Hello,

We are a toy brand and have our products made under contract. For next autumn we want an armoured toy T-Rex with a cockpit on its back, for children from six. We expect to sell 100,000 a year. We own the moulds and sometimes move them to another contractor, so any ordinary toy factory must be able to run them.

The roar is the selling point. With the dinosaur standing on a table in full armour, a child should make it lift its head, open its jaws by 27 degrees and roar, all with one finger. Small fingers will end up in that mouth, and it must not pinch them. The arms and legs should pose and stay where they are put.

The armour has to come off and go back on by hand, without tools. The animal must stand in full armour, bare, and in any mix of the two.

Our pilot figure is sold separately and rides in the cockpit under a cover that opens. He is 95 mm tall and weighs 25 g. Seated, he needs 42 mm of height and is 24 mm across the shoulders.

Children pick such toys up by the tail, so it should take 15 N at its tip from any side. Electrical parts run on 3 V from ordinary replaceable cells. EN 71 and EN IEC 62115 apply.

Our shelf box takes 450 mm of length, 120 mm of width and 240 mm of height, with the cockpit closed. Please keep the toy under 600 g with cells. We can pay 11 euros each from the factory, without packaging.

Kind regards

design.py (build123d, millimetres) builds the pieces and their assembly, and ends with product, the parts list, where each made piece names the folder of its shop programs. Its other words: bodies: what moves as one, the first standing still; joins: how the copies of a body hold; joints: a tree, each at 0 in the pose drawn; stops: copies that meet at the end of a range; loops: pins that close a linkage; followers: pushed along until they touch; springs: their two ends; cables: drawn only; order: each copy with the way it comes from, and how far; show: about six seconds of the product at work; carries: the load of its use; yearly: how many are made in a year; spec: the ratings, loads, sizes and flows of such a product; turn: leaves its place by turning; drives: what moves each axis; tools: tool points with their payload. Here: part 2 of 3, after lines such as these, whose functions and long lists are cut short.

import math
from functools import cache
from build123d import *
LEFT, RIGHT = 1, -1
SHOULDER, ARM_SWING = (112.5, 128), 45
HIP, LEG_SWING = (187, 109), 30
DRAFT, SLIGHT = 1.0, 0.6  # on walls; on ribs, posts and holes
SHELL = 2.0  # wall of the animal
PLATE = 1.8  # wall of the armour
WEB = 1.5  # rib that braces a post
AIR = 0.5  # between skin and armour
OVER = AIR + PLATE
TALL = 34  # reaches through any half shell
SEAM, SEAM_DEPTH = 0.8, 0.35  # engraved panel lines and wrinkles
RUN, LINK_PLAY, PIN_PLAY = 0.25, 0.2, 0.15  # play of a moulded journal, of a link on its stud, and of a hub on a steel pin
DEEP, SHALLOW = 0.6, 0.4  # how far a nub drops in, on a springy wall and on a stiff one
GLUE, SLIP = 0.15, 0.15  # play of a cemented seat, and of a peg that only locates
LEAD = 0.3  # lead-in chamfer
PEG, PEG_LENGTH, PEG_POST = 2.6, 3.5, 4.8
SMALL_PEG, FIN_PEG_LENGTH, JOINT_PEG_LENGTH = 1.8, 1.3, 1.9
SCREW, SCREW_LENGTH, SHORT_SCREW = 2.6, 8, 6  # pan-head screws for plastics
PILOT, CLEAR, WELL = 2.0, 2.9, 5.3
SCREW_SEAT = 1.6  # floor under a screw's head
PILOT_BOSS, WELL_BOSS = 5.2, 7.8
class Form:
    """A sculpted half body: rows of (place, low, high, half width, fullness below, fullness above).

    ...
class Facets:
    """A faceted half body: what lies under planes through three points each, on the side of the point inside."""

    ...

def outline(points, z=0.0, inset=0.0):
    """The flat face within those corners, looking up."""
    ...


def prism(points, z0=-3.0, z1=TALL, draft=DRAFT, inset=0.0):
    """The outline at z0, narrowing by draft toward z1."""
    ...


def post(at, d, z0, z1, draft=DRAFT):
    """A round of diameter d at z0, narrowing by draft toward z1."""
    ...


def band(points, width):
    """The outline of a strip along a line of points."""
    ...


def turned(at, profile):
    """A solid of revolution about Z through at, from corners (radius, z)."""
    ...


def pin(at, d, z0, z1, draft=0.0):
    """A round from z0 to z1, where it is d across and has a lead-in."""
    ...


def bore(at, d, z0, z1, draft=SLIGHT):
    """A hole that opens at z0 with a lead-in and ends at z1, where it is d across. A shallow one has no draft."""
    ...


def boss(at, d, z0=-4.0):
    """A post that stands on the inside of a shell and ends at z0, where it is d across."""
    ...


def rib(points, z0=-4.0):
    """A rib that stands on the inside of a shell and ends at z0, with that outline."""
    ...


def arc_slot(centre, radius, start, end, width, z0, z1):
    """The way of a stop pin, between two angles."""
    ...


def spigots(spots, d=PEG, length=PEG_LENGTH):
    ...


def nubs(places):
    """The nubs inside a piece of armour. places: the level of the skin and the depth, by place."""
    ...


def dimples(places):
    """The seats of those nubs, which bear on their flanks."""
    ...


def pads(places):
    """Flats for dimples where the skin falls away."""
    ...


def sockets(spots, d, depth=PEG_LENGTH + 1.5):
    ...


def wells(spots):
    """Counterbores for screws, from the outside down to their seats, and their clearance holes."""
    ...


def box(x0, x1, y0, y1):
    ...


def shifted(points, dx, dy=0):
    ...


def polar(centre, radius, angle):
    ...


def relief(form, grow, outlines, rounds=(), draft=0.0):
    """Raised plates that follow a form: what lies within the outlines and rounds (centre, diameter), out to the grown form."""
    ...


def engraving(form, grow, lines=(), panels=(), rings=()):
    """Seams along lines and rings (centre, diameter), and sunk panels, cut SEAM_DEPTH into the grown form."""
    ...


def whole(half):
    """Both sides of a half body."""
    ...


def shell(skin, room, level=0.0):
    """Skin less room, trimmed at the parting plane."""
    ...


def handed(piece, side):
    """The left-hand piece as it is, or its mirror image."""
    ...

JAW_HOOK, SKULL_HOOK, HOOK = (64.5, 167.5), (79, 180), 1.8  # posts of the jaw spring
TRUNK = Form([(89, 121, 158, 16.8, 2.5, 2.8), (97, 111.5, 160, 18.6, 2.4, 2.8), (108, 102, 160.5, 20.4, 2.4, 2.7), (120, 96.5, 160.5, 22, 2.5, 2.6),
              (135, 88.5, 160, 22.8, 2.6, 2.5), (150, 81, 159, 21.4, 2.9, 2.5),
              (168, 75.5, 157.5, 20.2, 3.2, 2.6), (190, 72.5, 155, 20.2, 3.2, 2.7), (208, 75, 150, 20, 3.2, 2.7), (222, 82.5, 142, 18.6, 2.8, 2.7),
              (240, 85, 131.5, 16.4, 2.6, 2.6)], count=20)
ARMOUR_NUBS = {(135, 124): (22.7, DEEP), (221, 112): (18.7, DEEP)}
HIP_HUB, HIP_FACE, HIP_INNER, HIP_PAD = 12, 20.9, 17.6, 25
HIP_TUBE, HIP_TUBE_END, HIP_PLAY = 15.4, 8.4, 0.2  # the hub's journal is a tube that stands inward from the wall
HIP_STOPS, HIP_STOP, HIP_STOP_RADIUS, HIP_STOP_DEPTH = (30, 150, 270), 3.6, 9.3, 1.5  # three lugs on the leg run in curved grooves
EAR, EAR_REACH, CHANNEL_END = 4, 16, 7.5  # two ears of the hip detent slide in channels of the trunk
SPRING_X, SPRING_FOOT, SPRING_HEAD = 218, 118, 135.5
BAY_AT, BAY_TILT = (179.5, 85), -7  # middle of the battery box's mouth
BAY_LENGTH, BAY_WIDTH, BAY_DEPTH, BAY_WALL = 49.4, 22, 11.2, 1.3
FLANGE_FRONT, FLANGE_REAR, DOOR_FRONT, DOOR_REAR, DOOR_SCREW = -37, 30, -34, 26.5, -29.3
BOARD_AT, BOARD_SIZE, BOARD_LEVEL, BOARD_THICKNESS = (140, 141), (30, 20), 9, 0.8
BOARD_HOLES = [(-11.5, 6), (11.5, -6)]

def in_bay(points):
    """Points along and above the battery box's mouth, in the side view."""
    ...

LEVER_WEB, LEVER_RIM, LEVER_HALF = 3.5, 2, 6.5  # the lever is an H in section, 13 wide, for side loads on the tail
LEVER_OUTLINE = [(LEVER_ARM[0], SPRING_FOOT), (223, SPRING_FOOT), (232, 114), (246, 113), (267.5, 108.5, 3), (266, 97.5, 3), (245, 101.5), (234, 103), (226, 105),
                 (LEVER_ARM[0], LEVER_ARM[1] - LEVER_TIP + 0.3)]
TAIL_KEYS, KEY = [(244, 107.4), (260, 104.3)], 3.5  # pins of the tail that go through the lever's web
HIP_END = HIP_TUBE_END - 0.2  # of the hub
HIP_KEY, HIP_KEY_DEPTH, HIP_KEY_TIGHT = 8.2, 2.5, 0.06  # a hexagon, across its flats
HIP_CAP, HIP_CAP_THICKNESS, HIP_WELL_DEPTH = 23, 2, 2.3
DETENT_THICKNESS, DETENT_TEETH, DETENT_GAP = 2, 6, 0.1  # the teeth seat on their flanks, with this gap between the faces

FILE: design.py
CLICKS, CLICK_DEPTH, CLICK_FROM, CLICK_TO = 24, 0.6, 8.2, 11.2
DETENT_BACK = HIP_END + DETENT_GAP + DETENT_THICKNESS


def clicks(count, z, height, crest, start, end):
    """Radial ridges with 45 degree flanks: their crests lie height above z, or below it if that is negative."""
    foot, root = crest / 2 + abs(height) + 0.1, z - math.copysign(0.1, height)
    profile = Face(Wire.make_polygon([(start, -foot, root), (start, foot, root), (start, crest / 2, z + height), (start, -crest / 2, z + height)]))
    return [Solid.extrude(profile, (end - start, 0, 0)).rotate(Axis.Z, k * 360 / count) for k in range(count)]


def hexagon(at, flats):
    return [polar(at, flats / math.sqrt(3), 60 * k) for k in range(6)]


def detent_hole():
    return [bore((0, 0), HIP_TUBE + 0.4, 0, DETENT_THICKNESS)]


def make_hip_detent():
    with BuildPart() as part:
        with BuildSketch():
            Circle(HIP_CAP / 2)
            RectangleRounded(2 * EAR_REACH, EAR, 0.5)
        extrude(amount=DETENT_THICKNESS)
        add(clicks(DETENT_TEETH, DETENT_THICKNESS, DETENT_GAP + CLICK_DEPTH, 0.6, CLICK_FROM + 0.3, CLICK_TO - 0.3))
        add(detent_hole(), mode=Mode.SUBTRACT)
    return part.part


def hip_cap_well():
    return [post((0, 0), WELL, HIP_WELL_DEPTH, -1, -SLIGHT)]


def make_hip_cap():
    top, key = HIP_CAP_THICKNESS + HIP_KEY_DEPTH - 0.2, hexagon((0, 0), HIP_KEY + HIP_KEY_TIGHT)
    with BuildPart() as part:
        Cylinder(HIP_CAP / 2, HIP_CAP_THICKNESS, align=(Align.CENTER, Align.CENTER, Align.MIN))
        add(clicks(CLICKS, HIP_CAP_THICKNESS, -CLICK_DEPTH - 0.1, 0.4, CLICK_FROM, HIP_CAP), mode=Mode.SUBTRACT)
        add(prism(key, 1, top, 0))
        chamfer(part.edges().group_by(Axis.Z)[-1], LEAD)
        add(hip_cap_well(), mode=Mode.SUBTRACT)
        Hole(CLEAR / 2)
    return part.part


# Coil springs: wire, outside diameter, active coils, free length, fitted length. Each is drawn as a tube
TAIL_SPRING = (0.55, 7.5, 6, 27, SPRING_HEAD - SPRING_FOOT)  # light, so that a finger on the tail doesn't tip the standing figure
HIP_SPRING = (1.3, 18.9, 2, 21.3, HIP_INNER - DETENT_BACK)  # strong, so that the hips hold when a finger presses the tail past its stop
JAW_SPRING = (0.3, 3, 22, 11, math.dist(JAW_HOOK, SKULL_HOOK) - HOOK)  # it pulls
CELL_SPRING = (0.45, 5.5, 3, 8, 3.8)


def coil(wire, outside, turns, free, fitted):
    with BuildPart() as part:
        with BuildSketch():
            Circle(outside / 2)
            Circle(outside / 2 - wire, mode=Mode.SUBTRACT)
        extrude(amount=fitted)
    return part.part


def make_tail_spring():
    return coil(*TAIL_SPRING)


def make_hip_spring():
    return coil(*HIP_SPRING)


def make_jaw_spring():
    return coil(*JAW_SPRING)


def make_cell_spring():
    return coil(*CELL_SPRING)


# Battery box for two IEC LR03 (AAA) cells; its mouth is at Z = 0 and opens downward
CELL, CELL_LENGTH, CELL_PITCH = 10.3, 44.3, 11
CELL_LEVEL = BAY_DEPTH - CELL / 2 - 0.15
CONTACT_THICKNESS, CONTACT_WIDTH, CONTACT_HEIGHT = 0.4, 8.6, 9.6
TAB, TAB_RISE, TAB_BEND, TAB_FOOT = 3, 1.05, 0.3, 3  # width, straight part, inside radius and the length bent over
BRIDGE_WIDTH = CONTACT_WIDTH + CELL_PITCH
PIP, PIP_HEIGHT = 3.4, 0.5  # an embossed pip on each cell's axis: it meets the plus pole, or centres a spring
GROOVE, GROOVE_LIP = CONTACT_THICKNESS + 0.15, 1  # a contact slides into grooves, whose lips hold both its edges
BAY_END = BAY_LENGTH / 2
TAB_SLOTS = [(-1, -CELL_PITCH / 2), (-1, CELL_PITCH / 2), (1, 0)]  # end of the bay, and place across it
# The door's screw is captive, as EN IEC 62115 asks: an M2 screw with a retaining washer behind the door, in a brass insert
DOOR_THREAD, DOOR_SCREW_LENGTH, DOOR_HEAD, DOOR_HEAD_HEIGHT = 2, 8, 4, 1.6
INSERT, INSERT_LENGTH, INSERT_BOSS = 3, 4, 7
RETAINER, RETAINER_THICKNESS, RETAINER_POCKET = 4.4, 0.5, 3.7


@cache
def battery_box_skin():
    with BuildPart() as skin:
        add(prism(box(-BAY_END, BAY_END, -BAY_WIDTH / 2, BAY_WIDTH / 2), 0, BAY_DEPTH + BAY_WALL, SLIGHT, -BAY_WALL - 0.1))
        add(prism([(FLANGE_FRONT, -6), (-BAY_END - 1, -BAY_WIDTH / 2 - 1.6), (BAY_END + 1, -BAY_WIDTH / 2 - 1.6), (FLANGE_REAR, -6), (FLANGE_REAR, 6),
                   (BAY_END + 1, BAY_WIDTH / 2 + 1.6), (-BAY_END - 1, BAY_WIDTH / 2 + 1.6), (FLANGE_FRONT, 6)], 0, BAY_WALL, 0))
        add(post((DOOR_SCREW, 0), INSERT_BOSS + 0.2, 0, INSERT_LENGTH + 2.2))
        for end, y in TAB_SLOTS:
            add(prism(box(*sorted((end * (BAY_END - GROOVE), end * BAY_END)), y - TAB / 2 - 0.15, y + TAB / 2 + 0.15), BAY_DEPTH - 1, TALL, 0),
                mode=Mode.SUBTRACT)
    return skin.part


@cache
def battery_box_room():
    def pocket(x0, x1, y, width):
        return prism(box(*sorted((x0, x1)), y - width / 2, y + width / 2), BAY_DEPTH, -1, -0.5)
    inner = BAY_END - GROOVE - GROOVE_LIP
    with BuildPart() as room:
        add(pocket(-inner, inner, 0, BAY_WIDTH))
        for (end, y), width in zip(TAB_SLOTS, (CONTACT_WIDTH, CONTACT_WIDTH, BRIDGE_WIDTH)):
            add([pocket(end * (BAY_END - GROOVE), end * BAY_END, y, width + 0.3), pocket(end * (inner - 1), end * (BAY_END - GROOVE / 2), y, width - 2 * GROOVE_LIP)])
        add(prism(box(-BAY_END + 7, BAY_END - 7, -0.6, 0.6), BAY_DEPTH + 1, BAY_DEPTH - 2.4, 0), mode=Mode.SUBTRACT)
        add(turned((DOOR_SCREW, 0), [(0, -0.2), (INSERT / 2 + 0.4, -0.2), (INSERT / 2, 0.2), (INSERT / 2, INSERT_LENGTH + 0.7), (0, INSERT_LENGTH + 0.7)]))
    return room.part


def make_battery_box():
    with BuildPart() as part:
        add(battery_box_skin())
        add(battery_box_room(), mode=Mode.SUBTRACT)
    return part.part


DOOR_TONGUE, DOOR_SEAT, DOOR_SWING = 2.6, 5, 7  # the door hooks in at the rear and swings shut
BAY_PLANE = Plane((*BAY_AT, 0), x_dir=(*polar((0, 0), 1, BAY_TILT), 0), z_dir=(*polar((0, 0), 1, BAY_TILT - 90), 0))  # its Z points out of the belly


@cache
def door_skin():
    hole, well = DOOR_THREAD / 2 + 0.2, DOOR_HEAD / 2 + 0.3
    with BuildPart() as skin:
        add(BAY_PLANE.to_local_coords(whole(TRUNK() & prism(in_bay(box(DOOR_FRONT - 3, DOOR_REAR + 3, -20, 2)), draft=0))))
        add(prism(box(DOOR_FRONT, DOOR_REAR, -TALL, TALL), -0.2, TALL, DOOR_SWING), mode=Mode.INTERSECT)
        add(prism(box(DOOR_REAR - 1, DOOR_REAR + DOOR_TONGUE, -4, 4), -1, BAY_WALL - 0.1, 0))
        add(turned((DOOR_SCREW, 0), [(0, RETAINER_POCKET - 0.5), (hole, RETAINER_POCKET - 0.5), (hole, DOOR_SEAT), (well, DOOR_SEAT), (well + 0.4, TALL), (0, TALL)]),
            mode=Mode.SUBTRACT)
    return skin.part


@cache
def door_room():
    with BuildPart() as room:
        add(BAY_PLANE.to_local_coords(whole(TRUNK(-SHELL) & prism(in_bay(box(DOOR_FRONT - 3, DOOR_REAR + 3, -20, 2.5)), draft=0))))
        add(prism(box(DOOR_FRONT + PLATE, DOOR_REAR - PLATE, -TALL, TALL), -0.5, TALL, DOOR_SWING), mode=Mode.INTERSECT)
        add(boss((DOOR_SCREW, 0), WELL_BOSS), mode=Mode.SUBTRACT)
        add(post((DOOR_SCREW, 0), RETAINER + 0.6, RETAINER_POCKET, -0.5, -SLIGHT))  # the washer rises in here as the screw is undone
        add([rib(box(x - 0.55, x + 0.55, -TALL, TALL)) for x in (-11, 11)], mode=Mode.SUBTRACT)  # they keep the cells in their bay
    return room.part


def make_battery_door():
    return handed(shell(door_skin(), door_room()), LEFT)


def contact_outline(width):
    """The blank: a plate with a solder tab that goes through the roof of the battery box."""
    tab = TAB_RISE + math.pi / 2 * (TAB_BEND + CONTACT_THICKNESS / 2) + TAB_FOOT
    right = [(width / 2, 0, 0.6), (width / 2, CONTACT_HEIGHT, 0.6), (TAB / 2, CONTACT_HEIGHT), (TAB / 2, CONTACT_HEIGHT + tab)]
    return right + [(-x, *rest) for x, *rest in right[::-1]]


def pip_places(width):
    """Where the cells' axes meet a contact."""
    return [(x, CONTACT_HEIGHT - BAY_DEPTH + CELL_LEVEL) for x in sorted({(CONTACT_WIDTH - width) / 2, (width - CONTACT_WIDTH) / 2})]


def contact_plate(width):
    """As stamped."""
    with BuildPart() as plate:
        with BuildSketch():
            add(outline(contact_outline(width)))
        extrude(amount=CONTACT_THICKNESS)
        for level, mode in ((CONTACT_THICKNESS, Mode.ADD), (0, Mode.SUBTRACT)):
            with Locations(*[(*at, level) for at in pip_places(width)]):
                Cone(PIP / 2 + PIP_HEIGHT, PIP / 2, PIP_HEIGHT, align=(Align.CENTER, Align.CENTER, Align.MIN), mode=mode)
    return plate.part


def contact(width):
    """As fitted, with its tab bent over the roof."""
    knee, middle = CONTACT_HEIGHT + TAB_RISE, TAB_BEND + CONTACT_THICKNESS
    with BuildPart() as part:
        add(contact_plate(width))
        split(bisect_by=Plane.XZ.offset(-knee))
        revolve(part.faces().sort_by(Axis.Y)[-1], Axis((0, knee, middle), (1, 0, 0)), 90)
        extrude(part.faces().filter_by(Axis.Z).sort_by(Axis.Y)[-1], TAB_FOOT)
    return part.part


def make_cell_contact():
    return contact(CONTACT_WIDTH)


def make_bridge_contact():
    return contact(BRIDGE_WIDTH)


# Sound board
BOARD_HOLE, PAD_PITCH = 2.9, 3.6
CELL_PADS, SPEAKER_PADS, SWITCH_PADS = [(1, -7.4), (1 - PAD_PITCH, -7.4)], [(-8, -7.4), (-8 - PAD_PITCH, -7.4)], [(12, 2.6), (12, 2.6 - PAD_PITCH)]


def make_sound_board():
    with BuildPart() as part:
        with BuildSketch():
            Rectangle(*BOARD_SIZE)
            with Locations(*BOARD_HOLES):
                Circle(BOARD_HOLE / 2, mode=Mode.SUBTRACT)
        extrude(amount=BOARD_THICKNESS)
    return part.part


# ---------------------------------------------------------------- tail

TAIL_ROWS = [(220, 92, 126, 12.4, 2.2), (231, 88, 129.5, 13.4, 2.2), (241, 83.3, 128, 13.4, 2.3), (257, 81.3, 121.5, 12, 2.3), (288, 82, 111.3, 9, 2.3),
             (320, 85.3, 104, 6.3, 2.3), (348, 90, 101, 4.5, 2.3),
             (365, 88.3, 95, 3.8, 2.3), (378, 81, 88.3, 3.3, 2.3), (390, 70.5, 77, 3, 2.3), (399.8, 63.5, 70, 2.6, 2.3)]
TAIL = Form(TAIL_ROWS, end=(3, 0.6), count=24)
TAIL_HOLLOW = Form(TAIL_ROWS[:7], end=(8, 0.5), count=14)
TAIL_OUTLINE = [(224.5, 60), (224.5, 93), (235.2, 103, 3), (235.2, 113.5, 3), (229, 119), (229, 140), (410, 140), (410, 60)]
TAIL_WRINKLES = [[(x + 2, 91), (x - 1, 78)] for x in range(237, 290, 6)]
TAIL_PEGS = [(312, 95)]
COVER_NUBS = {(251, 94): (12.6, DEEP), (300, 90): (7.9, SHALLOW)}


@cache
def tail_skin():
    with BuildPart() as skin:
        add(TAIL())
        add(engraving(TAIL, 0, TAIL_WRINKLES), mode=Mode.SUBTRACT)
        add(prism(TAIL_OUTLINE), mode=Mode.INTERSECT)
        add(pads(COVER_NUBS))
        add(dimples(COVER_NUBS), mode=Mode.SUBTRACT)
    return skin.part


@cache
def tail_room():
    with BuildPart() as room:
        add(TAIL_HOLLOW(-SHELL))
        add([rib(box(x - SHELL / 2, x + SHELL / 2, y - 30, y + 30)) for x, y in TAIL_KEYS], mode=Mode.SUBTRACT)  # bulkheads, which close round the lever
        add(prism(LEVER_OUTLINE, -1, LEVER_HALF + GLUE / 2, SLIGHT, -GLUE / 2))
        add([boss(at, KEY + 2, LEVER_WEB / 2) for at in TAIL_KEYS] + [boss(at, PEG_POST) for at in TAIL_PEGS], mode=Mode.SUBTRACT)
    return room.part


def tail_spigots():
    """On the right half; the first two go through the lever."""
    return [pin(at, KEY, LEVER_WEB, -LEVER_WEB / 2 - PEG_LENGTH, SLIGHT) for at in TAIL_KEYS] + spigots(TAIL_PEGS)


def tail_sockets():
    return [bore(at, KEY + GLUE / 2, LEVER_WEB / 2, 9) for at in TAIL_KEYS] + sockets(TAIL_PEGS, PEG + GLUE)


def make_tail_left():
    with BuildPart() as part:
        add(shell(tail_skin(), tail_room()))
        add(tail_sockets(), mode=Mode.SUBTRACT)
    return part.part


def make_tail_right():
    with BuildPart() as part:
        add(shell(tail_skin(), tail_room()))
        add(tail_spigots())
        mirror(about=Plane.XY, mode=Mode.REPLACE)
    return part.part


COVER = Form(TAIL_ROWS, end=(3, 0.6), count=24, straight=-30)  # its skirts hang straight, so that it lifts off the tail
COVER_OUTLINE = [(236, 91), (238.5, 108), (245, 127), (245, 140), (405, 140), (405, 73), (396, 70.5), (388, 77), (371, 89), (359, 92), (345, 91.5), (320, 87.3),
                 (303, 85), (284, 84.5), (260, 87)]
TAIL_FINS = [[(245.5, 124), (248.5, 134), (252, 134), (270.5, 132), (270.5, 131), (265, 119)], [(277, 114), (279.5, 119.3), (297, 120.7), (297, 119.7), (293.5, 109)],
             [(307, 106), (309, 111), (327, 114.2), (327, 113), (323, 103)],
             [(335, 102), (337, 104.8), (358.5, 107.7), (358.5, 106.6), (354, 98.5)], [(364, 94), (366, 97.3), (375, 97.6), (383.5, 95), (383.5, 94), (379, 86)]]
FIN_WIDTH = 2.6
FIN_PEGS = [(254, 129), (291, 116.5), (352, 104.3)]
TAIL_PORTS = [((257.5, 101), 15.6), ((288.5, 96), 12.5), ((320.5, 92.5), 9.6)]  # place, and height of the seat
PORT, PORT_LUG, PORT_PEG = 11, 11.5, 3
LUG_PEG = (-8.5, 0)  # a second peg clocks the port
COVER_PLATES = [[(244, 110), (246, 122.5), (268, 121.5), (270, 110)], [(272, 117.5), (297, 111), (298, 105), (285, 104.5), (272, 110)],
                [(301, 108.5), (328, 104.5), (329, 100), (315, 100), (301, 104)]]
COVER_BLOCKS = [[(248.5, 114.5), (248.5, 117.5), (259, 120), (259, 112)], box(260.2, 268, 112, 120), box(289.5, 296.5, 106.3, 110), box(321, 327.5, 101.3, 103.8)]
BLOCK_SEAMS = [[(250, 116), (258, 116)], [(262.3, 113), (262.3, 119)], [(291, 108.2), (295, 108.2)]]
COVER_SEAMS = [[(x, y), (x + 4, y), (x + 10, y - 7)] for x, y in ((241, 97), (254, 93.5), (269, 94.5), (298, 93))] + [[(336, 101), (339, 93)], [(351, 99), (356, 93.5)],
    [(368, 94), (386, 80.5)]]


def port_outline(at, inset=0.0):
    """The lug ahead of a port."""
    x, y = at
    return [(x - PORT_LUG + inset, y - 2.8 + inset), (x - 2, y - 4.2 + inset), (x - 2, y + 4.2 - inset), (x - PORT_LUG + inset, y + 2.8 - inset)]


@cache
def cover_skin():
    with BuildPart() as skin:
        add(COVER(OVER))
        add(engraving(COVER, OVER, COVER_SEAMS), mode=Mode.SUBTRACT)
        add(relief(COVER, OVER + 0.6, COVER_PLATES))
        add(relief(COVER, OVER + 1.8, COVER_BLOCKS, draft=SLIGHT))
        add(engraving(COVER, OVER + 1.8, BLOCK_SEAMS), mode=Mode.SUBTRACT)
        add([prism(fin, -1, FIN_WIDTH, 6) for fin in TAIL_FINS])
        add([post(at, PORT - 1.5, seat - 4, seat) for at, seat in TAIL_PORTS])
        add(prism(COVER_OUTLINE), mode=Mode.INTERSECT)
        add([post(at, PORT_PEG + GLUE, 2, TALL, 0) for at, seat in TAIL_PORTS], mode=Mode.SUBTRACT)
        add([post(at, SMALL_PEG + GLUE, 2, TALL, 0) for at in shifted([at for at, seat in TAIL_PORTS], *LUG_PEG)], mode=Mode.SUBTRACT)
    return skin.part


@cache
def cover_room():
    with BuildPart() as room:
        add(COVER(AIR))
        add(nubs(COVER_NUBS), mode=Mode.SUBTRACT)
    return room.part


def make_tail_cover_left():
    with BuildPart() as part:
        add(shell(cover_skin(), cover_room()))
        add(spigots(FIN_PEGS, SMALL_PEG, FIN_PEG_LENGTH))
    return part.part


def make_tail_cover_right():
    with BuildPart() as part:
        add(shell(cover_skin(), cover_room()))
        add(sockets(FIN_PEGS, SMALL_PEG + GLUE, FIN_PEG_LENGTH + 0.15), mode=Mode.SUBTRACT)
        mirror(about=Plane.XY, mode=Mode.REPLACE)
    return part.part


PORT_BORE, PORT_TUBE = 2.8, 5.2  # the socket for accessories


def port_profile(d, rim, floor, top):
    """A dished disc with the socket standing in its middle, as corners (radius, z)."""
    return [(0, 0), (d / 2, 0), (d / 2 - 0.1, rim - 0.5), (d / 2 - 0.6, rim), (d / 2 - 1.4, rim), (d / 2 - 1.8, floor), (PORT_TUBE / 2 + 0.1, floor),
            (PORT_TUBE / 2, top), (PORT_BORE / 2, top), (PORT_BORE / 2, 1), (0, 1)]


def make_tail_port():
    with BuildPart() as part:
        with BuildSketch(Plane.XZ):
            Polygon(*port_profile(PORT, 3, 2, 4.2), align=None)
        revolve(axis=Axis.Z)
        add(prism(port_outline((0, 0)), 0, 1.8, 8))
        add(prism(box(-PORT_LUG + 1.5, -PORT / 2 + 0.8, -0.8, 0.8), 1, 2.4))
        add(post((0, 0), PORT_BORE, 1, TALL, 0), mode=Mode.SUBTRACT)
        add(spigots([(0, 0)], PORT_PEG, 1.6) + spigots([LUG_PEG], SMALL_PEG, 1.8))
    return part.part


# ---------------------------------------------------------------- legs

STANCE = 31.5  # from the middle to a leg's parting plane
LEG = Form([(-2, 184, 206.5, 7.6, 2.5), (14, 183, 206.5, 7.8, 2.5), (27, 180.5, 206.3, 8, 2.5), (40, 179, 206, 8.5, 2.4), (49, 175.5, 203.5, 9.6, 2.3),
            (58, 161.5, 199, 11, 2.3), (68, 153.5, 194.5, 11.6, 2.3),
            (80, 152.8, 198, 11, 2.3), (95, 157.5, 208, 10.2, 2.4), (135, 161, 213, 9.9, 2.4)], end=(26, 0), upright=True, count=22)
FOOT = Form([(152, -9, 11.5, 5.4, 2.4), (171, -14, 17.3, 7.2, 2.4), (183, -16, 21, 8.3, 2.4), (200, -15, 16.5, 8.6, 2.4), (212, -11, 13, 6.6, 2.4)], start=(6, 0.5),
            end=(5, 0.7), count=16)
TOE_WEB, SOLE = 1.5, -0.05  # the soles are level with the floor at their parting
LEG_OUTLINE = box(140, 230, SOLE, 145)  # the sole is flat from heel to toe, so that the figure stands without its boots
LEG_WRINKLES = [[(151, y), (162, y - 2), (178, y + 3), (197, y + 11)] for y in (60, 63.5, 67, 70.5, 74)]
LEG_SCREWS = [(172, 84), (187, 124), (186, 56)]
LEG_PEGS = [(172, 8), (194, 22)]
SHIELD_PEGS, SHIELD_PEG_TIP = [(170, 100), (194, 92)], 6.3  # they locate the thigh shield
SLEEVE, SLEEVE_MOUTH, SLEEVE_END = (6.1, 2.75), 12.4, 2.5  # half sizes and ends of the sleeve at the hip that the shield's two hooks snap through
SHIN_NUB, FOOT_NUB = {(198, 45.5): (9.1, DEEP)}, {(196, 7): (8.2, DEEP)}  # they hold the boot
HUB_ROOT, HUB_END = STANCE - HIP_FACE - 0.1, STANCE - HIP_END  # the hub's shoulder and end, from the leg's parting plane
HIP_PILOT_END = HUB_END + HIP_CAP_THICKNESS - HIP_WELL_DEPTH - SCREW_LENGTH - 0.7


@cache
def leg_body():
    with BuildPart() as body:
        add(LEG())
        add(engraving(LEG, 0, LEG_WRINKLES), mode=Mode.SUBTRACT)
        add(FOOT())
        add(prism(LEG_OUTLINE), mode=Mode.INTERSECT)
        add(pads(SHIN_NUB))
        add(dimples(SHIN_NUB | FOOT_NUB), mode=Mode.SUBTRACT)
    return body.part


@cache
def leg_hollow():
    with BuildPart() as hollow:
        add(LEG(-SHELL))
        add(FOOT(-SHELL))
        add(rib(box(140, 230, -30, TOE_WEB + SHELL)), mode=Mode.SUBTRACT)
        add([boss(at, PEG_POST) for at in LEG_PEGS], mode=Mode.SUBTRACT)
    return hollow.part


def sleeve_outline(wall=0.0):
    length, height = (half + wall for half in SLEEVE)
    return shifted(box(-length, length, -height, height), *HIP)


@cache
def outer_leg_skin():
    with BuildPart() as skin:
        add(leg_body())
        add(prism(sleeve_outline(SHELL), 8, SLEEVE_MOUTH))
        add([prism(sleeve_outline(), SLEEVE_END - 0.1, TALL, -SLIGHT), *(post(at, PEG + SLIP, 3, TALL, 0) for at in SHIELD_PEGS)], mode=Mode.SUBTRACT)
    return skin.part


@cache
def outer_leg_room():
    with BuildPart() as room:
        add(leg_hollow())
        add([boss(at, PILOT_BOSS) for at in LEG_SCREWS] + [boss(at, PILOT_BOSS, SHIELD_PEG_TIP - 0.2) for at in SHIELD_PEGS], mode=Mode.SUBTRACT)
        add(rib(sleeve_outline(WEB), SLEEVE_END), mode=Mode.SUBTRACT)
        add(sockets(LEG_SCREWS, PILOT, 7) + sockets(LEG_PEGS, PEG + SLIP))
    return room.part


@cache
def inner_leg_skin():
    with BuildPart() as skin:
        add(leg_body())
        add(post(HIP, HIP_PAD - 2, 8.5, HUB_ROOT))
        add([post(polar(HIP, HIP_STOP_RADIUS, angle), HIP_STOP, HUB_ROOT - 0.5, HUB_ROOT + HIP_STOP_DEPTH - 0.1, 0) for angle in HIP_STOPS])
        add(pin(HIP, HIP_HUB, 9, HUB_END, SLIGHT))
        add(prism(hexagon(HIP, HIP_KEY), HUB_END - HIP_KEY_DEPTH, TALL, 0), mode=Mode.SUBTRACT)
        add(wells(LEG_SCREWS) + [bore(HIP, PILOT, HUB_END - HIP_KEY_DEPTH, HIP_PILOT_END)], mode=Mode.SUBTRACT)
    return skin.part


@cache
def inner_leg_room():
    with BuildPart() as room:
        add(leg_hollow())
        add([boss(at, WELL_BOSS) for at in LEG_SCREWS], mode=Mode.SUBTRACT)
        add(post(HIP, HIP_HUB - 3.2, 5, HUB_END - HIP_KEY_DEPTH - SCREW_SEAT, SLIGHT))  # the hub is cored round the screw's boss
        add(boss(HIP, PILOT_BOSS, HIP_PILOT_END - 1.4), mode=Mode.SUBTRACT)
    return room.part


@cache
def inner_leg():
    with BuildPart() as part:
        add(shell(inner_leg_skin(), inner_leg_room()))
        add(spigots(LEG_PEGS))
    return part.part


def make_left_leg_outer():
    return handed(shell(outer_leg_skin(), outer_leg_room()), LEFT)


def make_right_leg_outer():
    return handed(shell(outer_leg_skin(), outer_leg_room()), RIGHT)


def make_left_leg_inner():
    return handed(inner_leg(), RIGHT)


def make_right_leg_inner():
    return handed(inner_leg(), LEFT)


SHIELD_RIM = 28  # from the middle to the thigh shield's rim
SHIELD = Form([(64, 147.5, 197.5, 17.4, 2.9, 3), (80, 148.8, 202.5, 17.2, 2.9, 3), (95, 152.8, 214.5, 16.4, 2.8, 3.2), (110, 152.3, 220.5, 15.8, 2.5, 3.2),
               (124, 155.5, 219, 14.6, 2.3, 2.9),
               (135, 161, 216, 12.6, 2.2, 2.6), (153, 165.5, 213.5, 10.8, 2.1, 2.4)], end=(12, 0.2), upright=True, count=26)
SHIELD_OUTLINE = [(140, 77), (151, 77), (154, 78.5), (159, 71.5), (168, 73), (173.5, 69), (181, 77), (190, 75.3), (195, 79.5), (210, 74), (228, 74), (228, 165),
                  (140, 165)]
SHIELD_PLATE = [(154, 83), (158.5, 103), (163, 119), (171, 129), (186, 131), (202, 124), (204, 107), (211, 107.5), (213, 103), (211, 96), (199.5, 93), (193.5, 83),
                (183, 90), (170, 90.5)]
SHIELD_TRIMS = [[(146, 76), (146, 81), (158, 87), (170, 89.8), (175.5, 89.8), (176, 93.5), (182, 92), (182, 88.5), (194, 80), (196, 86), (201, 91.5), (211, 94),
                 (212, 101), (215, 102), (217.5, 121), (226, 121), (226, 70), (199, 70), (191, 77.5), (180, 84.8),
                 (170, 86.3), (159, 83.8)], [(164.5, 83), (174, 84.3), (184, 80), (173.5, 67)], [(169.5, 121.5), (171, 126), (175, 127), (173.5, 123)]]
SHIELD_SEAMS = [shifted([(158.5, 90), (165.5, 94)], 0.45 * k, 2.2 * k) for k in range(6)]
TRIM_SEAMS = [[(168.8, 78.3), (173.5, 72), (180, 79.6)]]
DOME_SEAMS = [[(175, 135), (180, 138.5), (190, 138.5)], [(166, 136), (172, 143)], [(207, 131), (212, 126), (213, 115), (205, 109.5)],
              *([(x, 132.3), (x + 2.5, 136)] for x in (179, 182, 185, 188)), *([(205, y), (210.8, y - 1.5)] for y in (117, 119.7, 122.4))]
FIN_RIB = [(196.5, 129), (203.8, 146)]
SHIELD_FIN = [(187, 126), (201, 150), (205, 150.5), (209.5, 142), (202, 120)]
DISC, DISC_RING, DISC_SEAT, FIN_TOP = 27, 33, 17.8, 16.5
BLADE, BLADE_WIDTH, BARB = 1.3, 5, 0.55  # the shield's hooks: spring blades with 45 degree barbs, moulded through windows under the hip disc
BARB_LEVEL = STANCE - SHIELD_RIM + SLEEVE_END


def shield_hook(way):
    """The hook on that side of the hip's axis, as a block, and the window that forms the back of its blade and barb."""
    def block(start, end, half, z):
        return prism(shifted(box(*sorted((way * start, way * end)), -half, half), *HIP), z, TALL, -SLIGHT)
    def above(x, z, angle):
        return Plane((HIP[0] + way * x, HIP[1], z), z_dir=(way * math.cos(math.radians(angle)), 0, math.sin(math.radians(angle))))
    edge, crest, tip = SLEEVE[0], SLEEVE[0] + BARB, BARB_LEVEL - BARB - 1.7
    hook = block(edge - BLADE, crest, BLADE_WIDTH / 2, tip).split(above(crest, tip + 1.4, 150))
    return hook, block(edge, crest + 1.2, BLADE_WIDTH / 2 + 0.4, BARB_LEVEL - BARB - 0.1).split(above(edge, BARB_LEVEL, 45))

@cache
def shield_skin():
    with BuildPart() as skin:
        add(SHIELD())
        add(engraving(SHIELD, 0, DOME_SEAMS), mode=Mode.SUBTRACT)
        add(relief(SHIELD, 1.3, [SHIELD_PLATE], draft=DRAFT))
        add(engraving(SHIELD, 1.3, SHIELD_SEAMS), mode=Mode.SUBTRACT)
        add(relief(SHIELD, 2.1, SHIELD_TRIMS, draft=SLIGHT))
        add(engraving(SHIELD, 2.1, TRIM_SEAMS, rings=[((170, 81), 3)]), mode=Mode.SUBTRACT)
        add([prism(SHIELD_FIN, -1, FIN_TOP, 3, -0.9), prism(band(FIN_RIB, 1.6), FIN_TOP - 0.5, FIN_TOP + 0.5, 10)])
        add(turned(HIP, [(0, 14), (DISC_RING / 2 + 0.6, 14), (DISC_RING / 2, DISC_SEAT + 0.2), (DISC_RING / 2 - 1, DISC_SEAT + 1), (0, DISC_SEAT + 1)]))
        add(prism(SHIELD_OUTLINE), mode=Mode.INTERSECT)
        add([post(HIP, DISC + 0.4, DISC_SEAT, TALL, -DRAFT), post(HIP, PORT_PEG + GLUE, 10, TALL, 0)], mode=Mode.SUBTRACT)
        add([shield_hook(way)[1] for way in (-1, 1)], mode=Mode.SUBTRACT)
    return skin.part


@cache
def shield_room():
    with BuildPart() as room:
        add(SHIELD(-PLATE))
        add(prism(SHIELD_FIN, -2, FIN_TOP - PLATE, 3, PLATE - 0.9))
        add(post(HIP, DISC + 1, 10, DISC_SEAT - PLATE))
        add([pin(at, PEG - 0.1, TALL, STANCE - SHIELD_RIM + SHIELD_PEG_TIP, SLIGHT) for at in SHIELD_PEGS], mode=Mode.SUBTRACT)
        add([*shield_hook(-1), *shield_hook(1)], mode=Mode.SUBTRACT)
    return room.part


def make_thigh_shield_left():
    return handed(shell(shield_skin(), shield_room()), LEFT)


def make_thigh_shield_right():
    return handed(shell(shield_skin(), shield_room()), RIGHT)


DISC_SPOKES = 6


def make_hip_disc():
    with BuildPart() as part:
        with BuildSketch(Plane.XZ):
            Polygon((0, 0), (DISC / 2, 0), (DISC / 2 - 0.1, 1.4), (DISC / 2 - 3.5, 2.4), (DISC / 2 - 4.2, 1.6), (6.4, 2), (5.6, 3), (5.3, 5.6), (4.1, 5.6), (3.9, 3),
                    (PORT_TUBE / 2 + 0.1, 3), (PORT_TUBE / 2, 6), (PORT_BORE / 2, 6), (PORT_BORE / 2, 1), (0, 1), align=None)
        revolve(axis=Axis.Z)
        with Locations((0, 0, 1.3)):
            with PolarLocations(DISC / 2 - 1.8, DISC_SPOKES):
                Box(5, SEAM, 2, align=(Align.CENTER, Align.CENTER, Align.MIN), mode=Mode.SUBTRACT)
        add(spigots([(0, 0)], PORT_PEG, 1.5))
    return part.part


# A boot slides on from the toes: it is open behind, with a spur on each side wall
BOOT = Form([(-3, 180.3, 209.2, 10.9, 2.9, 3.6), (27, 177.7, 209.2, 10.9, 2.9, 3.6), (40, 176.2, 210, 10.9, 2.7, 3.6), (49, 170.3, 211, 11.9, 2.5, 3.6),
             (57, 157.3, 208, 13.5, 2.4, 3.5), (66, 149.8, 203.5, 14.2, 2.4, 3.3), (74, 148.3, 200, 14, 2.4, 3.2)], upright=True, count=16, straight=30)
INSTEP = Form([(146, -12, 12.8, 8, 2.5), (158, -16, 18, 8.7, 2.5), (171, -17, 20.2, 9.8, 2.5), (183, -19, 24.5, 11.1, 2.5), (200, -19, 21, 11.4, 2.5)], count=10)
SIDE_TOES = Form([(161, -10.8, 10.8, 21, 3), (174, -13, 13, 20, 2.8), (184, -14, 15.5, 14, 2.4), (194, -14, 16, 9, 2.2)], count=10)
MIDDLE_TOE_ROOT, SIDE_TOE_ROOT = 149.3, 164.3
TOE_HOOK = SIDE_TOE_ROOT + PLATE + 0.45  # a toe cap's upstand lies behind the boot's front wall, from here
SPUR = [(206, 62.8), (215, 59.8), (213.6, 54), (218, 48.3), (224, 46), (216.5, 31.5)]
HEEL_EDGE = [(182.8, 10.2), (182.8, 5.2), (174.8, 4.2)]
BOOT_OUTLINE = [(MIDDLE_TOE_ROOT, TOE_WEB + 0.1), (MIDDLE_TOE_ROOT, 50), (160, 56.5), (199, 70.5), (203, 68.5), *SPUR, (206, 19), (205.5, 4), (198, SOLE), (194, SOLE),
                *HEEL_EDGE, (HEEL_EDGE[-1][0], SOLE), (TOE_HOOK + 2, SOLE), (TOE_HOOK + 2, TOE_WEB + 0.1)]
HEEL_OUTLINE = [(211, 18), (211.3, 37.8), (203, 47), (196, 45), (199, 33), (197, 20), *shifted(HEEL_EDGE, 0.3, -0.2), (HEEL_EDGE[-1][0] + 0.3, 0.2), (198, 0.2),
                (207, 2, 2), (208.5, 8), (207, 16.5)]
HEEL_SEAT, HEEL_PEGS = 11.1, [(203.5, 28), (191, 11)]  # the seat of heel strut and ankle band, and the strut's pegs
KNEE_PEGS, SHIN_PEGS = [(169.3, 44.4)], [(178, 23)]
SHIN_BLOCK, SHIN_WIDTH = [(175, 21), (176.6, 24.8), (177.3, 30), (180, 30), (180, 21)], 3.5
ANKLE = (186.5, 36.5)
KNEE_BLOCK, KNEE_WIDTH = [(165.8, 46.3), (171.5, 48), (179, 47), (179, 39), (174.5, 39.3), (171, 41.7), (166, 42)], 6.5
BOOT_PLATES = [[(168, 57), (198, 68.5), (203, 60), (199, 50), (178, 48.5)], box(180.5, 186, 21.5, 29), box(189.5, 196, 22.5, 31),
               band([(208, 56), (218, 43), (214.3, 33.5)], 2.6)]
BOOT_SEAMS = [[(174, 56), (193, 63.5)], [(178, 53), (192, 58.5)], [(183, 50.5), (191, 53.7)], [(172, 57.2), (197, 66.7)]]
SHIN_RECESS = box(191, 194.5, 24, 29)
INSTEP_PLATES = [[(x, 24), (x + 7.5, 26), (x + 8.5, y + 2), (x + 2, y)] for x, y in ((150, 9.5), (159.5, 13), (169, 15))]


@cache
def boot_skin():
    with BuildPart() as skin:
        add(BOOT())
        add(relief(BOOT, 0.6, BOOT_PLATES))
        add(engraving(BOOT, 0.6, BOOT_SEAMS, [SHIN_RECESS], rings=[((197, 56.5), 6)]), mode=Mode.SUBTRACT)
        add(INSTEP())
        add(relief(INSTEP, 0.7, INSTEP_PLATES))
        add(SIDE_TOES() & prism(box(SIDE_TOE_ROOT, 200, -20, 30), draft=SLIGHT))
        add([prism(SHIN_BLOCK, -1, SHIN_WIDTH, 3), prism(KNEE_BLOCK, -1, KNEE_WIDTH, 5)])
        add([prism(HEEL_OUTLINE, 8.5, HEEL_SEAT), post(ANKLE, 6.5, 8.5, HEEL_SEAT)])
        add(prism(HEEL_OUTLINE, HEEL_SEAT, TALL, -SLIGHT, -GLUE), mode=Mode.SUBTRACT)
        add(prism(BOOT_OUTLINE), mode=Mode.INTERSECT)
        add([post(ANKLE, PORT_PEG + GLUE, 5, TALL, 0), *(post(at, PEG + GLUE, 5, TALL, 0) for at in HEEL_PEGS)], mode=Mode.SUBTRACT)
    return skin.part


@cache
def boot_room():
    with BuildPart() as room:
        add(BOOT(-PLATE))
        add(INSTEP(-PLATE) & prism(box(MIDDLE_TOE_ROOT + PLATE, 210, -30, 30), -4))
        add(SIDE_TOES(-PLATE) & prism(box(SIDE_TOE_ROOT + PLATE, 200, -20, 30), -4))
        add(prism(box(172.3, 180, 43.5, 45.4), -2, KNEE_WIDTH - PLATE))
        add(nubs(SHIN_NUB | FOOT_NUB), mode=Mode.SUBTRACT)
    return room.part


def boot_spigots():
    return spigots(KNEE_PEGS, PEG, JOINT_PEG_LENGTH) + spigots(SHIN_PEGS, SMALL_PEG, JOINT_PEG_LENGTH)


def boot_sockets():
    return sockets(KNEE_PEGS, PEG + GLUE, JOINT_PEG_LENGTH + 0.2) + sockets(SHIN_PEGS, SMALL_PEG + GLUE, JOINT_PEG_LENGTH + 0.2)


def make_boot_left():
    with BuildPart() as part:
        add(shell(boot_skin(), boot_room()))
        add(boot_spigots())
    return part.part


def make_boot_right():
    with BuildPart() as part:
        add(shell(boot_skin(), boot_room()))
        add(boot_sockets(), mode=Mode.SUBTRACT)
        mirror(about=Plane.XY, mode=Mode.REPLACE)
    return part.part


HEEL_THICKNESS = 1.4
HEEL_RIBS = [[(201.5, 31), (200, 19), (194, 8), (185, 6.5)], [(207, 35), (204.5, 21), (200.5, 13)], [(190, 1.8), (199.5, 10)]]
HEEL_BOSS = (204, 6)
# Each strut has a runner, a tray on edge that reaches back along the floor past the first tail fin, so that a press there can't tip the figure
RUNNER_END, RUNNER_DEPTH, RUNNER_WALL = 280, 6, 1.6
HEEL_RUNNER = [(187, 0.8), (200, 0.8), (204, 0.2), (RUNNER_END, 0.2, 2.4), (RUNNER_END, 6, 2.4), (208, 14), (187, 11.5)]


def heel_strut(side):
    with BuildPart() as part:
        add(prism(HEEL_RUNNER, 0, RUNNER_DEPTH, SLIGHT))
        add(prism(HEEL_RUNNER, RUNNER_WALL, RUNNER_DEPTH + 1, -SLIGHT, RUNNER_WALL), mode=Mode.SUBTRACT)
        add(prism(HEEL_OUTLINE, 0, HEEL_THICKNESS, 5))
        add([prism(band(line, 2), 1, HEEL_THICKNESS + 0.7, 10) for line in HEEL_RIBS])
        add(post(HEEL_BOSS, 6.4, 1, HEEL_THICKNESS + 1.4, 4))
        add(spigots(HEEL_PEGS, PEG, 1.6))
    return handed(part.part, side)


def make_heel_strut_left():
    return heel_strut(LEFT)


def make_heel_strut_right():
    return heel_strut(RIGHT)


BAND = Form([(27, 176.5, 212, 14.5, 2.8, 4.8), (34, 172, 212, 14.5, 2.8, 4.8), (42, 166, 212.5, 14.5, 2.8, 4.8), (48, 164, 213, 14.8, 2.8, 4.8)], upright=True, count=8,
            straight=30)
BAND_OUTLINE = [(160, 41.5), (160, 30.5), (178, 30.5), (181, 29.5), (192, 31), (197, 34), (204.5, 37.5, 1.5), (204, 43.8, 1.5), (186, 43.5), (178.5, 45.3), (176.5, 44.5),
                (176.3, 38.5), (174.3, 38.7), (170.8, 41.2)]
BAND_FACE, ANKLE_HUB = 14.3, 15


@cache
def band_skin():
    top = BAND_FACE
    with BuildPart() as skin:
        add(BAND())
        add(engraving(BAND, 0, [[(x, 32), (x + 1, 45)] for x in (195.5, 198, 200.5)]), mode=Mode.SUBTRACT)
        add(prism(BAND_OUTLINE), mode=Mode.INTERSECT)
        add(turned(ANKLE, [(0, top - 5), (ANKLE_HUB / 2, top - 5), (ANKLE_HUB / 2 - 0.2, top + 0.8), (5.6, top + 1.6), (5.3, top + 3), (4.1, top + 3),
                           (3.9, top + 1), (PORT_TUBE / 2 + 0.1, top + 1), (PORT_TUBE / 2, top + 3.2), (0, top + 3.2)]))
        add(post(ANKLE, PORT_BORE, top - 0.5, TALL, 0), mode=Mode.SUBTRACT)
    return skin.part


@cache
def band_room():
    with BuildPart() as room:
        add(BAND(-PLATE))
        add([boss(ANKLE, 5.6, HEEL_SEAT), pin(ANKLE, PORT_PEG, TALL, HEEL_SEAT - 1.8)], mode=Mode.SUBTRACT)
    return room.part


def make_ankle_band_left():
    return handed(shell(band_skin(), band_room()), LEFT)


def make_ankle_band_right():
    return handed(shell(band_skin(), band_room()), RIGHT)


# Toe caps stand on Z = 0, with Y from the middle of the foot to its right; each half of a boot carries a side toe and half of the middle one
MIDDLE_TOE = Form([(128, -8.4, 8.4, 13.3, 2.3), (152, -8.6, 8.6, 13.3, 2.3)], start=(18, 0), count=16)
SIDE_TOE = Form([(141, 9.2, 21, 11, 2.3), (167, 9.1, 20.9, 11, 2.3)], start=(14, 0), count=16)
TOES_OUTLINE = [(120, 0), (MIDDLE_TOE_ROOT, 0), (MIDDLE_TOE_ROOT, 8.85), (SIDE_TOE_ROOT, 8.85), (SIDE_TOE_ROOT, 30), (120, 30)]
# The web that joins the toes passes round the tip of the foot
TOE_WEB_OUTLINE = [(146.5, 0.1), (151.5, 0.1), (151.5, 2.5), (154.5, 5.1), (SIDE_TOE_ROOT - 1, 6.9), (SIDE_TOE_ROOT - 1, 11.5), (149.5, 11.5), (146.5, 6)]


@cache
def toes_skin():
    with BuildPart() as skin:
        add([SIDE_TOE(), MIDDLE_TOE()])
        add(engraving(SIDE_TOE, 0, [[(x + 3, 9.5), (x, 16), (x + 3, 24)] for x in (145.5, 151.5)] + [[(157.5, 9.5), (157.5, 23)]]
                      + [[(158.7, y), (163.3, y)] for y in (13, 17)]), mode=Mode.SUBTRACT)
        add(engraving(MIDDLE_TOE, 0, [[(x - 0.3, -1), (x + 3, 8.7)] for x in (132, 137.5)] + [[(140.5, 3.5), (148.3, 3.5)]]), mode=Mode.SUBTRACT)
        add(prism(TOES_OUTLINE, -2, TALL, SLIGHT), mode=Mode.INTERSECT)
        add(prism(TOE_WEB_OUTLINE, -1, TOE_WEB, 0))
        add([prism(box(SIDE_TOE_ROOT - 1.5, TOE_HOOK + 1.4, 11, 17), -1, TOE_WEB, 0), prism(box(TOE_HOOK, TOE_HOOK + 1.3, 11.2, 16.8), 1, TOE_WEB + 3, SLIGHT)])
    return skin.part


@cache
def toes_room():
    with BuildPart() as room:
        add(SIDE_TOE(-PLATE) & prism(box(120, SIDE_TOE_ROOT - PLATE, 0, 30)))
        add(MIDDLE_TOE(-PLATE) & prism(box(120, MIDDLE_TOE_ROOT - PLATE, -15, 15)))
    return room.part


def make_toe_cap_right():
    return handed(shell(toes_skin(), toes_room()), LEFT)


def make_toe_cap_left():
    return handed(shell(toes_skin(), toes_room()), RIGHT)


# ---------------------------------------------------------------- trunk armour and arms

ARMOUR_OUTLINE = [(104, 190), (103, 163), (100.5, 151), (99, 143), (95.5, 133), (93.8, 127), (94, 120), (99, 114), (110, 106.5), (118, 103.5), (128, 100), (135, 93),
                  (142, 90.5), (147, 97), (151, 107), (158.3, 116),
                  (164, 137.8, 22), (215.8, 137.8, 26), (215.8, 101), (222, 96), (229, 95), (235, 102), (236.5, 112), (237, 133), (245, 160), (245, 190)]
SKIRT, SKIRT_MOUTH = box(85, 150, 80, 130), 15.5  # inside, the saddle's lower edge is cut back to this half width, so that it springs over the chest
COLLAR = Form([(102, 140, 176.3, 15, 2, 1.7), (118, 140, 176, 14, 2, 1.7), (121, 140, 175, 13.5, 2, 1.7)], count=6)
COLLAR_OUTLINE = [(102.5, 158), (106.5, 178), (117.8, 178), (119.5, 158)]
SPINE = [(118, 158), (119, 165), (157, 165), (157.5, 160.2), (190, 160.2), (190, 158), (200, 158), (200, 160.2), (221, 160.2), (221, 140), (190, 150), (160, 155)]
SPINE_WIDTH, SPINE_FINS = 3.2, [[(x - 13, 163), (x - 11, 167), (x, 169.8), (x + 0.3, 168.8), (x - 3, 163)] for x in (132.5, 143, 154)]
COLUMN, COLUMN_WIDTH = [(219, 138), (219, 159), (236, 161), (234.5, 136), (237, 133), (232, 128)], 7.5
FORK, FORK_WIDTH, FORK_FLOOR = [(221.5, 157), (221.5, 165), (229.5, 181), (238, 181), (240.5, 177), (240.5, 165), (233.5, 157)], 13, 160.5
CATCH, CATCH_PLAY, CATCH_AT = 0.8, 0.1, (234, 176.8)  # the fork's barbs, which hold the pod
ARMOUR_JOINT = [(112, 172), (139, 163), (205, 156)]
BARREL, BARREL_END, ARM_PEG, ARM_SLEEVE = 23, 31.5, 5.5, 27.3  # an arm turns in the barrel and comes off with the armour
ARM_RING, SQUEEZE = 1.5, 0.2  # cord of the O-ring that brakes the arm, and the share that such a ring is squeezed
ARM_PEG_END = ARM_SLEEVE - ARM_RING * (1 - SQUEEZE)
ARM_STOP, ARM_STOP_RADIUS = 3.2, 7.2  # a pin on the arm runs in a curved slot of the barrel
CHEST_PLATES = [[(101.5, 150), (104, 161), (117, 161), (116, 152), (110, 150)], [(95.5, 120), (96, 128), (101, 123), (104, 116), (115, 112), (112, 108)],
                [(150, 151), (152, 158), (172, 157), (169, 154.5)], [(209, 139), (213, 144), (219, 138), (217, 129)],
                [(218.5, 128), (220.5, 137), (226, 131), (222.5, 116), (219, 119)],
                [(224, 115), (227.5, 130), (235, 122), (234.5, 116), (230, 113)]]
FLANK_PANEL = [(141.5, 111), (141.5, 129), (148.5, 140.5), (166, 147), (160, 137), (153, 124), (151.5, 112), (146, 109.5)]
FLANK_TRIM = [(124, 130), (138, 133), (148, 147.5), (168, 152.8), (166.5, 148), (148, 141.3), (140.8, 129.5), (140.5, 112), (139, 106), (136, 107), (137, 113),
              (137, 126.3), (134.5, 126.3), (134.3, 109), (131, 109.5), (131, 126), (128.7, 126), (128.7, 112),
              (125.3, 112), (125.5, 126)]
RIB_PANEL = [(117.5, 144), (117, 153), (145, 155), (141, 147), (133, 141), (123, 140)]
ARMOUR_SEAMS = [[(101, 139), (104, 143), (114, 145.5)], [(120, 111), (130, 103.5), (137, 96), (143, 103)], [(219, 111), (234, 109)],
                [(102, 144.5), (105, 146.3), (114.5, 148.3)], *([(x, 150.5), (x + 2, 154.5)] for x in range(176, 191, 3))]
RIB_GRILLE = [[(120.5, 142.6), (133, 142.6)], [(118.7, 145), (136.5, 145)], [(118.5, 147.4), (139.5, 147.4)]]
FLANK_SEAMS = [*([(143, y), (150.3, y + 1)] for y in (115, 120, 125)), [(145, 130), (153.5, 131.5)], [(148.3, 135.3), (157.5, 137.3)]]
COLLAR_ZIGZAG = [(106.5 + 2.4 * k, 165 + 3 * (k % 2)) for k in range(5)]
COLUMN_RIBS = [box(x - 0.7, x + 0.7, 141, 156.5) for x in (223.5, 231)]
RIB_PEGS = [(123.8, 150), (135.8, 151)]


@cache
def armour_skin():
    x, y = CATCH_AT
    with BuildPart() as skin:
        add(TRUNK(OVER))
        add(engraving(TRUNK, OVER, ARMOUR_SEAMS, [RIB_PANEL]), mode=Mode.SUBTRACT)
        add(engraving(TRUNK, OVER - SEAM_DEPTH, RIB_GRILLE), mode=Mode.SUBTRACT)
        add(relief(TRUNK, OVER + 0.7, [*CHEST_PLATES, FLANK_PANEL], [((228, 102), 10)]))
        add(engraving(TRUNK, OVER + 0.7, FLANK_SEAMS), mode=Mode.SUBTRACT)
        add(relief(TRUNK, OVER + 2, [FLANK_TRIM], [((228, 102), 5)], SLIGHT))
        add(COLLAR() & prism(COLLAR_OUTLINE))
        add(engraving(COLLAR, 0, [COLLAR_ZIGZAG]), mode=Mode.SUBTRACT)
        add([prism(SPINE, -1, SPINE_WIDTH, 3), prism(COLUMN, -1.2, COLUMN_WIDTH), prism(FORK, -1.4, FORK_WIDTH)])
        add([prism(fin, -0.8, SPINE_WIDTH - 0.8, 6) for fin in SPINE_FINS] + [prism(strip, COLUMN_WIDTH - 0.5, COLUMN_WIDTH + 0.6, 10) for strip in COLUMN_RIBS])
        add(prism(box(x - 3, x + 3, y, y + 3), FORK_WIDTH - 0.2, FORK_WIDTH + CATCH_PLAY + CATCH, 45))
        add([prism(box(237.5, 240, level, level + 1.2), 12, FORK_WIDTH + 0.2, 0) for level in (167, 170, 173)])
        add(turned(SHOULDER, [(0, 16), (BARREL / 2 + 3, 16), (BARREL / 2 + 1.5, 24), (BARREL / 2, 26.5), (BARREL / 2 - 0.2, BARREL_END - 1),
                              (BARREL / 2 - 1.2, BARREL_END), (0, BARREL_END)]))
        add(prism(ARMOUR_OUTLINE), mode=Mode.INTERSECT)
        add(arc_slot(SHOULDER, ARM_STOP_RADIUS, 90 - ARM_SWING, 90 + ARM_SWING, ARM_STOP + RUN, BARREL_END - PLATE - 0.5, TALL), mode=Mode.SUBTRACT)
        add([bore(SHOULDER, ARM_PEG + RUN, BARREL_END, ARM_SLEEVE - 0.5)] + [post(at, SMALL_PEG + GLUE, 10, TALL, 0) for at in RIB_PEGS], mode=Mode.SUBTRACT)
    return skin.part


@cache
def armour_room():
    with BuildPart() as room:
        add(TRUNK(AIR))
        add(prism(SKIRT, -3, SKIRT_MOUTH, 5))
        add(COLLAR(-PLATE) & prism([(105, 157), (107, 169), (116.3, 169), (117.5, 157)]))
        add(prism([(220.7, 136), (220.7, 155.5), (233.5, 155.5), (232.7, 130)], -2, COLUMN_WIDTH - PLATE))
        add(prism(box(221.3, 246, FORK_FLOOR, 186), -2.5, FORK_WIDTH - PLATE))
        add(turned(SHOULDER, [(0, 14), (BARREL / 2 + 1.4, 14), (BARREL / 2 - 0.1, 23.5), (BARREL / 2 - PLATE, 26), (BARREL / 2 - PLATE - 0.2, BARREL_END - PLATE),
                              (4.4, BARREL_END - PLATE), (4.3, ARM_SLEEVE), (0, ARM_SLEEVE)]))
        add(nubs(ARMOUR_NUBS), mode=Mode.SUBTRACT)
    return room.part


def make_trunk_armour_left():
    with BuildPart() as part:
        add(shell(armour_skin(), armour_room()))
        add(spigots(ARMOUR_JOINT, PEG, JOINT_PEG_LENGTH))
    return part.part


def make_trunk_armour_right():
    with BuildPart() as part:
        add(shell(armour_skin(), armour_room()))
        add(sockets(ARMOUR_JOINT, PEG + GLUE, JOINT_PEG_LENGTH + 0.2), mode=Mode.SUBTRACT)
        mirror(about=Plane.XY, mode=Mode.REPLACE)
    return part.part


RIBS = [[(124.3, 162), (123.5, 146), (129.5, 136.5)], [(130.8, 162), (129.8, 146.5), (135.3, 138)], [(136.8, 162), (135.6, 148.5), (140.5, 142)]]
RIB_WIDTH, RIB_TIP, RIB_HEIGHT, RIB_FOOT = 3.6, 2, 3, SPINE_WIDTH + 0.1
RIB_YOKE = box(121, 146, 161.3, 172)
RIB_KNOBS = [(123.8, 165), (133.5, 165), (143.3, 164.3)]


def rib_outline(line):
    """A strip that tapers to its tip from its bend."""
    wide, narrow = band(line, RIB_WIDTH), band(line, RIB_TIP)
    return wide[:2] + narrow[2:4] + wide[4:]


@cache
def rib_comb_skin():
    with BuildPart() as skin:
        add([prism(points, draft=SLIGHT) for points in (*map(rib_outline, RIBS), RIB_YOKE)])
        add(TRUNK(OVER + RIB_HEIGHT), mode=Mode.INTERSECT)
        add([post(at, 4.6, 1, 8, 4) for at in RIB_KNOBS])
    return skin.part


@cache
def rib_comb_room():
    with BuildPart() as room:
        add(TRUNK(OVER + GLUE / 2))
        add([pin(at, SMALL_PEG, TALL, tip) for at, tip in zip(RIB_PEGS, (18.9, 17.8))], mode=Mode.SUBTRACT)
    return room.part


def make_rib_comb_left():
    return handed(shell(rib_comb_skin(), rib_comb_room(), RIB_FOOT), LEFT)


def make_rib_comb_right():
    return handed(shell(rib_comb_skin(), rib_comb_room(), RIB_FOOT), RIGHT)


ARM_HALF, ARM_HUB = 4.2, 20
THRUST_COLLAR, THRUST = 8.2, 0.2  # bears on the barrel
ARM_PLANE = BARREL_END + THRUST + ARM_HALF  # from the middle to an arm's parting plane
UPPER_ARM = Form([(104.3, 106.5, 118, 3.6, 2.4), (116, 105.3, 118.3, 3.9, 2.6), (126, 105, 119, 3.9, 2.6)], start=(5, 0.35), upright=True, count=12)
FOREARM = Form([(88, 105.5, 111.8, 2.9, 2.2), (94, 104, 111.8, 3.3, 2.2), (99, 104.5, 111.3, 3.1, 2.2), (106, 103.8, 113.3, 3.4, 2.2), (114, 105, 114, 3.1, 2.2)],
               start=(3, 0.3), count=12)
CLAWS = [[(91, 111), (86, 110), (83.5, 107), (84.3, 106), (90, 107)], [(95, 107), (90.5, 106.5), (88, 103), (88.3, 100), (89.5, 100), (91, 102.5), (96, 105)]]
ARM_SEAMS = [[(104, y), (120, y)] for y in (117, 114)]
FOREARM_SEAMS = [[(x, 105.8), (x + 0.8, 110.3)] for x in (94.5, 97.5, 100.5, 103.5)]


@cache
def arm_half():
    """One side of the arm, without peg and recesses."""
    with BuildPart() as half:
        add(UPPER_ARM())
        add(engraving(UPPER_ARM, 0, ARM_SEAMS), mode=Mode.SUBTRACT)
        add(FOREARM() - engraving(FOREARM, 0, FOREARM_SEAMS))
        add([prism(claw, -0.5, 1.7, 6) for claw in CLAWS])
        add(turned(SHOULDER, [(0, -1), (ARM_HUB / 2, -1), (ARM_HUB / 2 - 0.2, ARM_HALF - 2), (ARM_HUB / 2 - 2, ARM_HALF), (0, ARM_HALF)]))
    return half.part


@cache
def arm_front():
    with BuildPart() as front:
        add(arm_half())
        add(post(SHOULDER, PORT_PEG + GLUE, 1.5, TALL, 0), mode=Mode.SUBTRACT)
    return front.part


@cache
def arm_back():
    """Seen from the trunk: a screw and washer on the peg's end squeeze an O-ring against the sleeve, which holds the arm where it is set."""
    tip = ARM_PLANE - ARM_PEG_END
    with BuildPart() as back:
        add(arm_half())
        add([post(SHOULDER, THRUST_COLLAR, ARM_HALF - 1, ARM_HALF + THRUST), pin(SHOULDER, ARM_PEG, 2, tip, SLIGHT)])
        add(bore(SHOULDER, PILOT, tip, tip - SHORT_SCREW - 0.5), mode=Mode.SUBTRACT)
        add([turned(SHOULDER, [(4.3, 0.3), (7, 0.3), (7.6, TALL), (3.7, TALL)]),
             prism([(109.5, 108, 1), (114, 108, 1), (114, 119, 1), (109.5, 119, 1)], 0.3, TALL, -DRAFT)], mode=Mode.SUBTRACT)
        add(pin(polar(SHOULDER, ARM_STOP_RADIUS, 90), ARM_STOP, 0.1, ARM_HALF + PLATE, SLIGHT))
    return back.part


@cache
def arm():
    with BuildPart() as part:
        add(arm_front().split(Plane.XY))
        add(arm_back().split(Plane.XY).mirror(Plane.XY))
    return part.part


def make_arm_left():
    return handed(arm(), LEFT)


def make_arm_right():
    return handed(arm(), RIGHT)


SHOULDER_CAP = 13.5


def make_shoulder_cap():
    with BuildPart() as part:
        with BuildSketch(Plane.XZ):
            Polygon(*port_profile(SHOULDER_CAP, 4.6, 2.2, 5.4), align=None)
        revolve(axis=Axis.Z)
        add(spigots([(0, 0)], PORT_PEG, 2.4))
    return part.part


# ---------------------------------------------------------------- cockpit pod

UPPER_FLANK = ((222, 176, 20.5), (186, 175, 17.5), (213, 208, 11))
NOSE_FLANK = ((168, 181, 14.3), (155, 177, 6), (168, 190, 11.5))
POD = Facets((210, 185, 0), UPPER_FLANK, NOSE_FLANK, ((222, 176, 20.5), (186, 175, 17.5), (222, 160, 18.8)), ((208, 160, 17.3), (170, 168, 15), (170, 160, 10)),
             ((168, 176, 15.6), (157, 176, 7.5), (168, 162, 13.5)),
             ((228, 176, 21), (228, 201, 14.2), (262, 190, 12.5)), ((235, 201, 13.3), (262, 197, 10), (235, 206, 5)))
POD_FLOOR = 160.3
POD_RIM = [(158, 177.6), (168, 181.1), (185, 174.5), (221.1, 176.3), (233.6, 201)]
POD_OUTLINE = [(166, POD_FLOOR), (158, 161), (158, 208), (234.7, 208), (234.7, 205.5), (247, 203), (262, 200), (267, 195.5), (262, 192), (255.7, 190.4), (253, 176.8),
               (251.7, 176.5), (248, 158.5),
               (245, 160), (244, 164), (236, 160.5), (227, 153), (215, 153.5), (208, POD_FLOOR)]
COCKPIT = [(167, 162), (159.8, 162.7), (159.8, 200), (231, 207), (234.8, 200.5), (224, 180), (215, 162)]  # floor and seat back
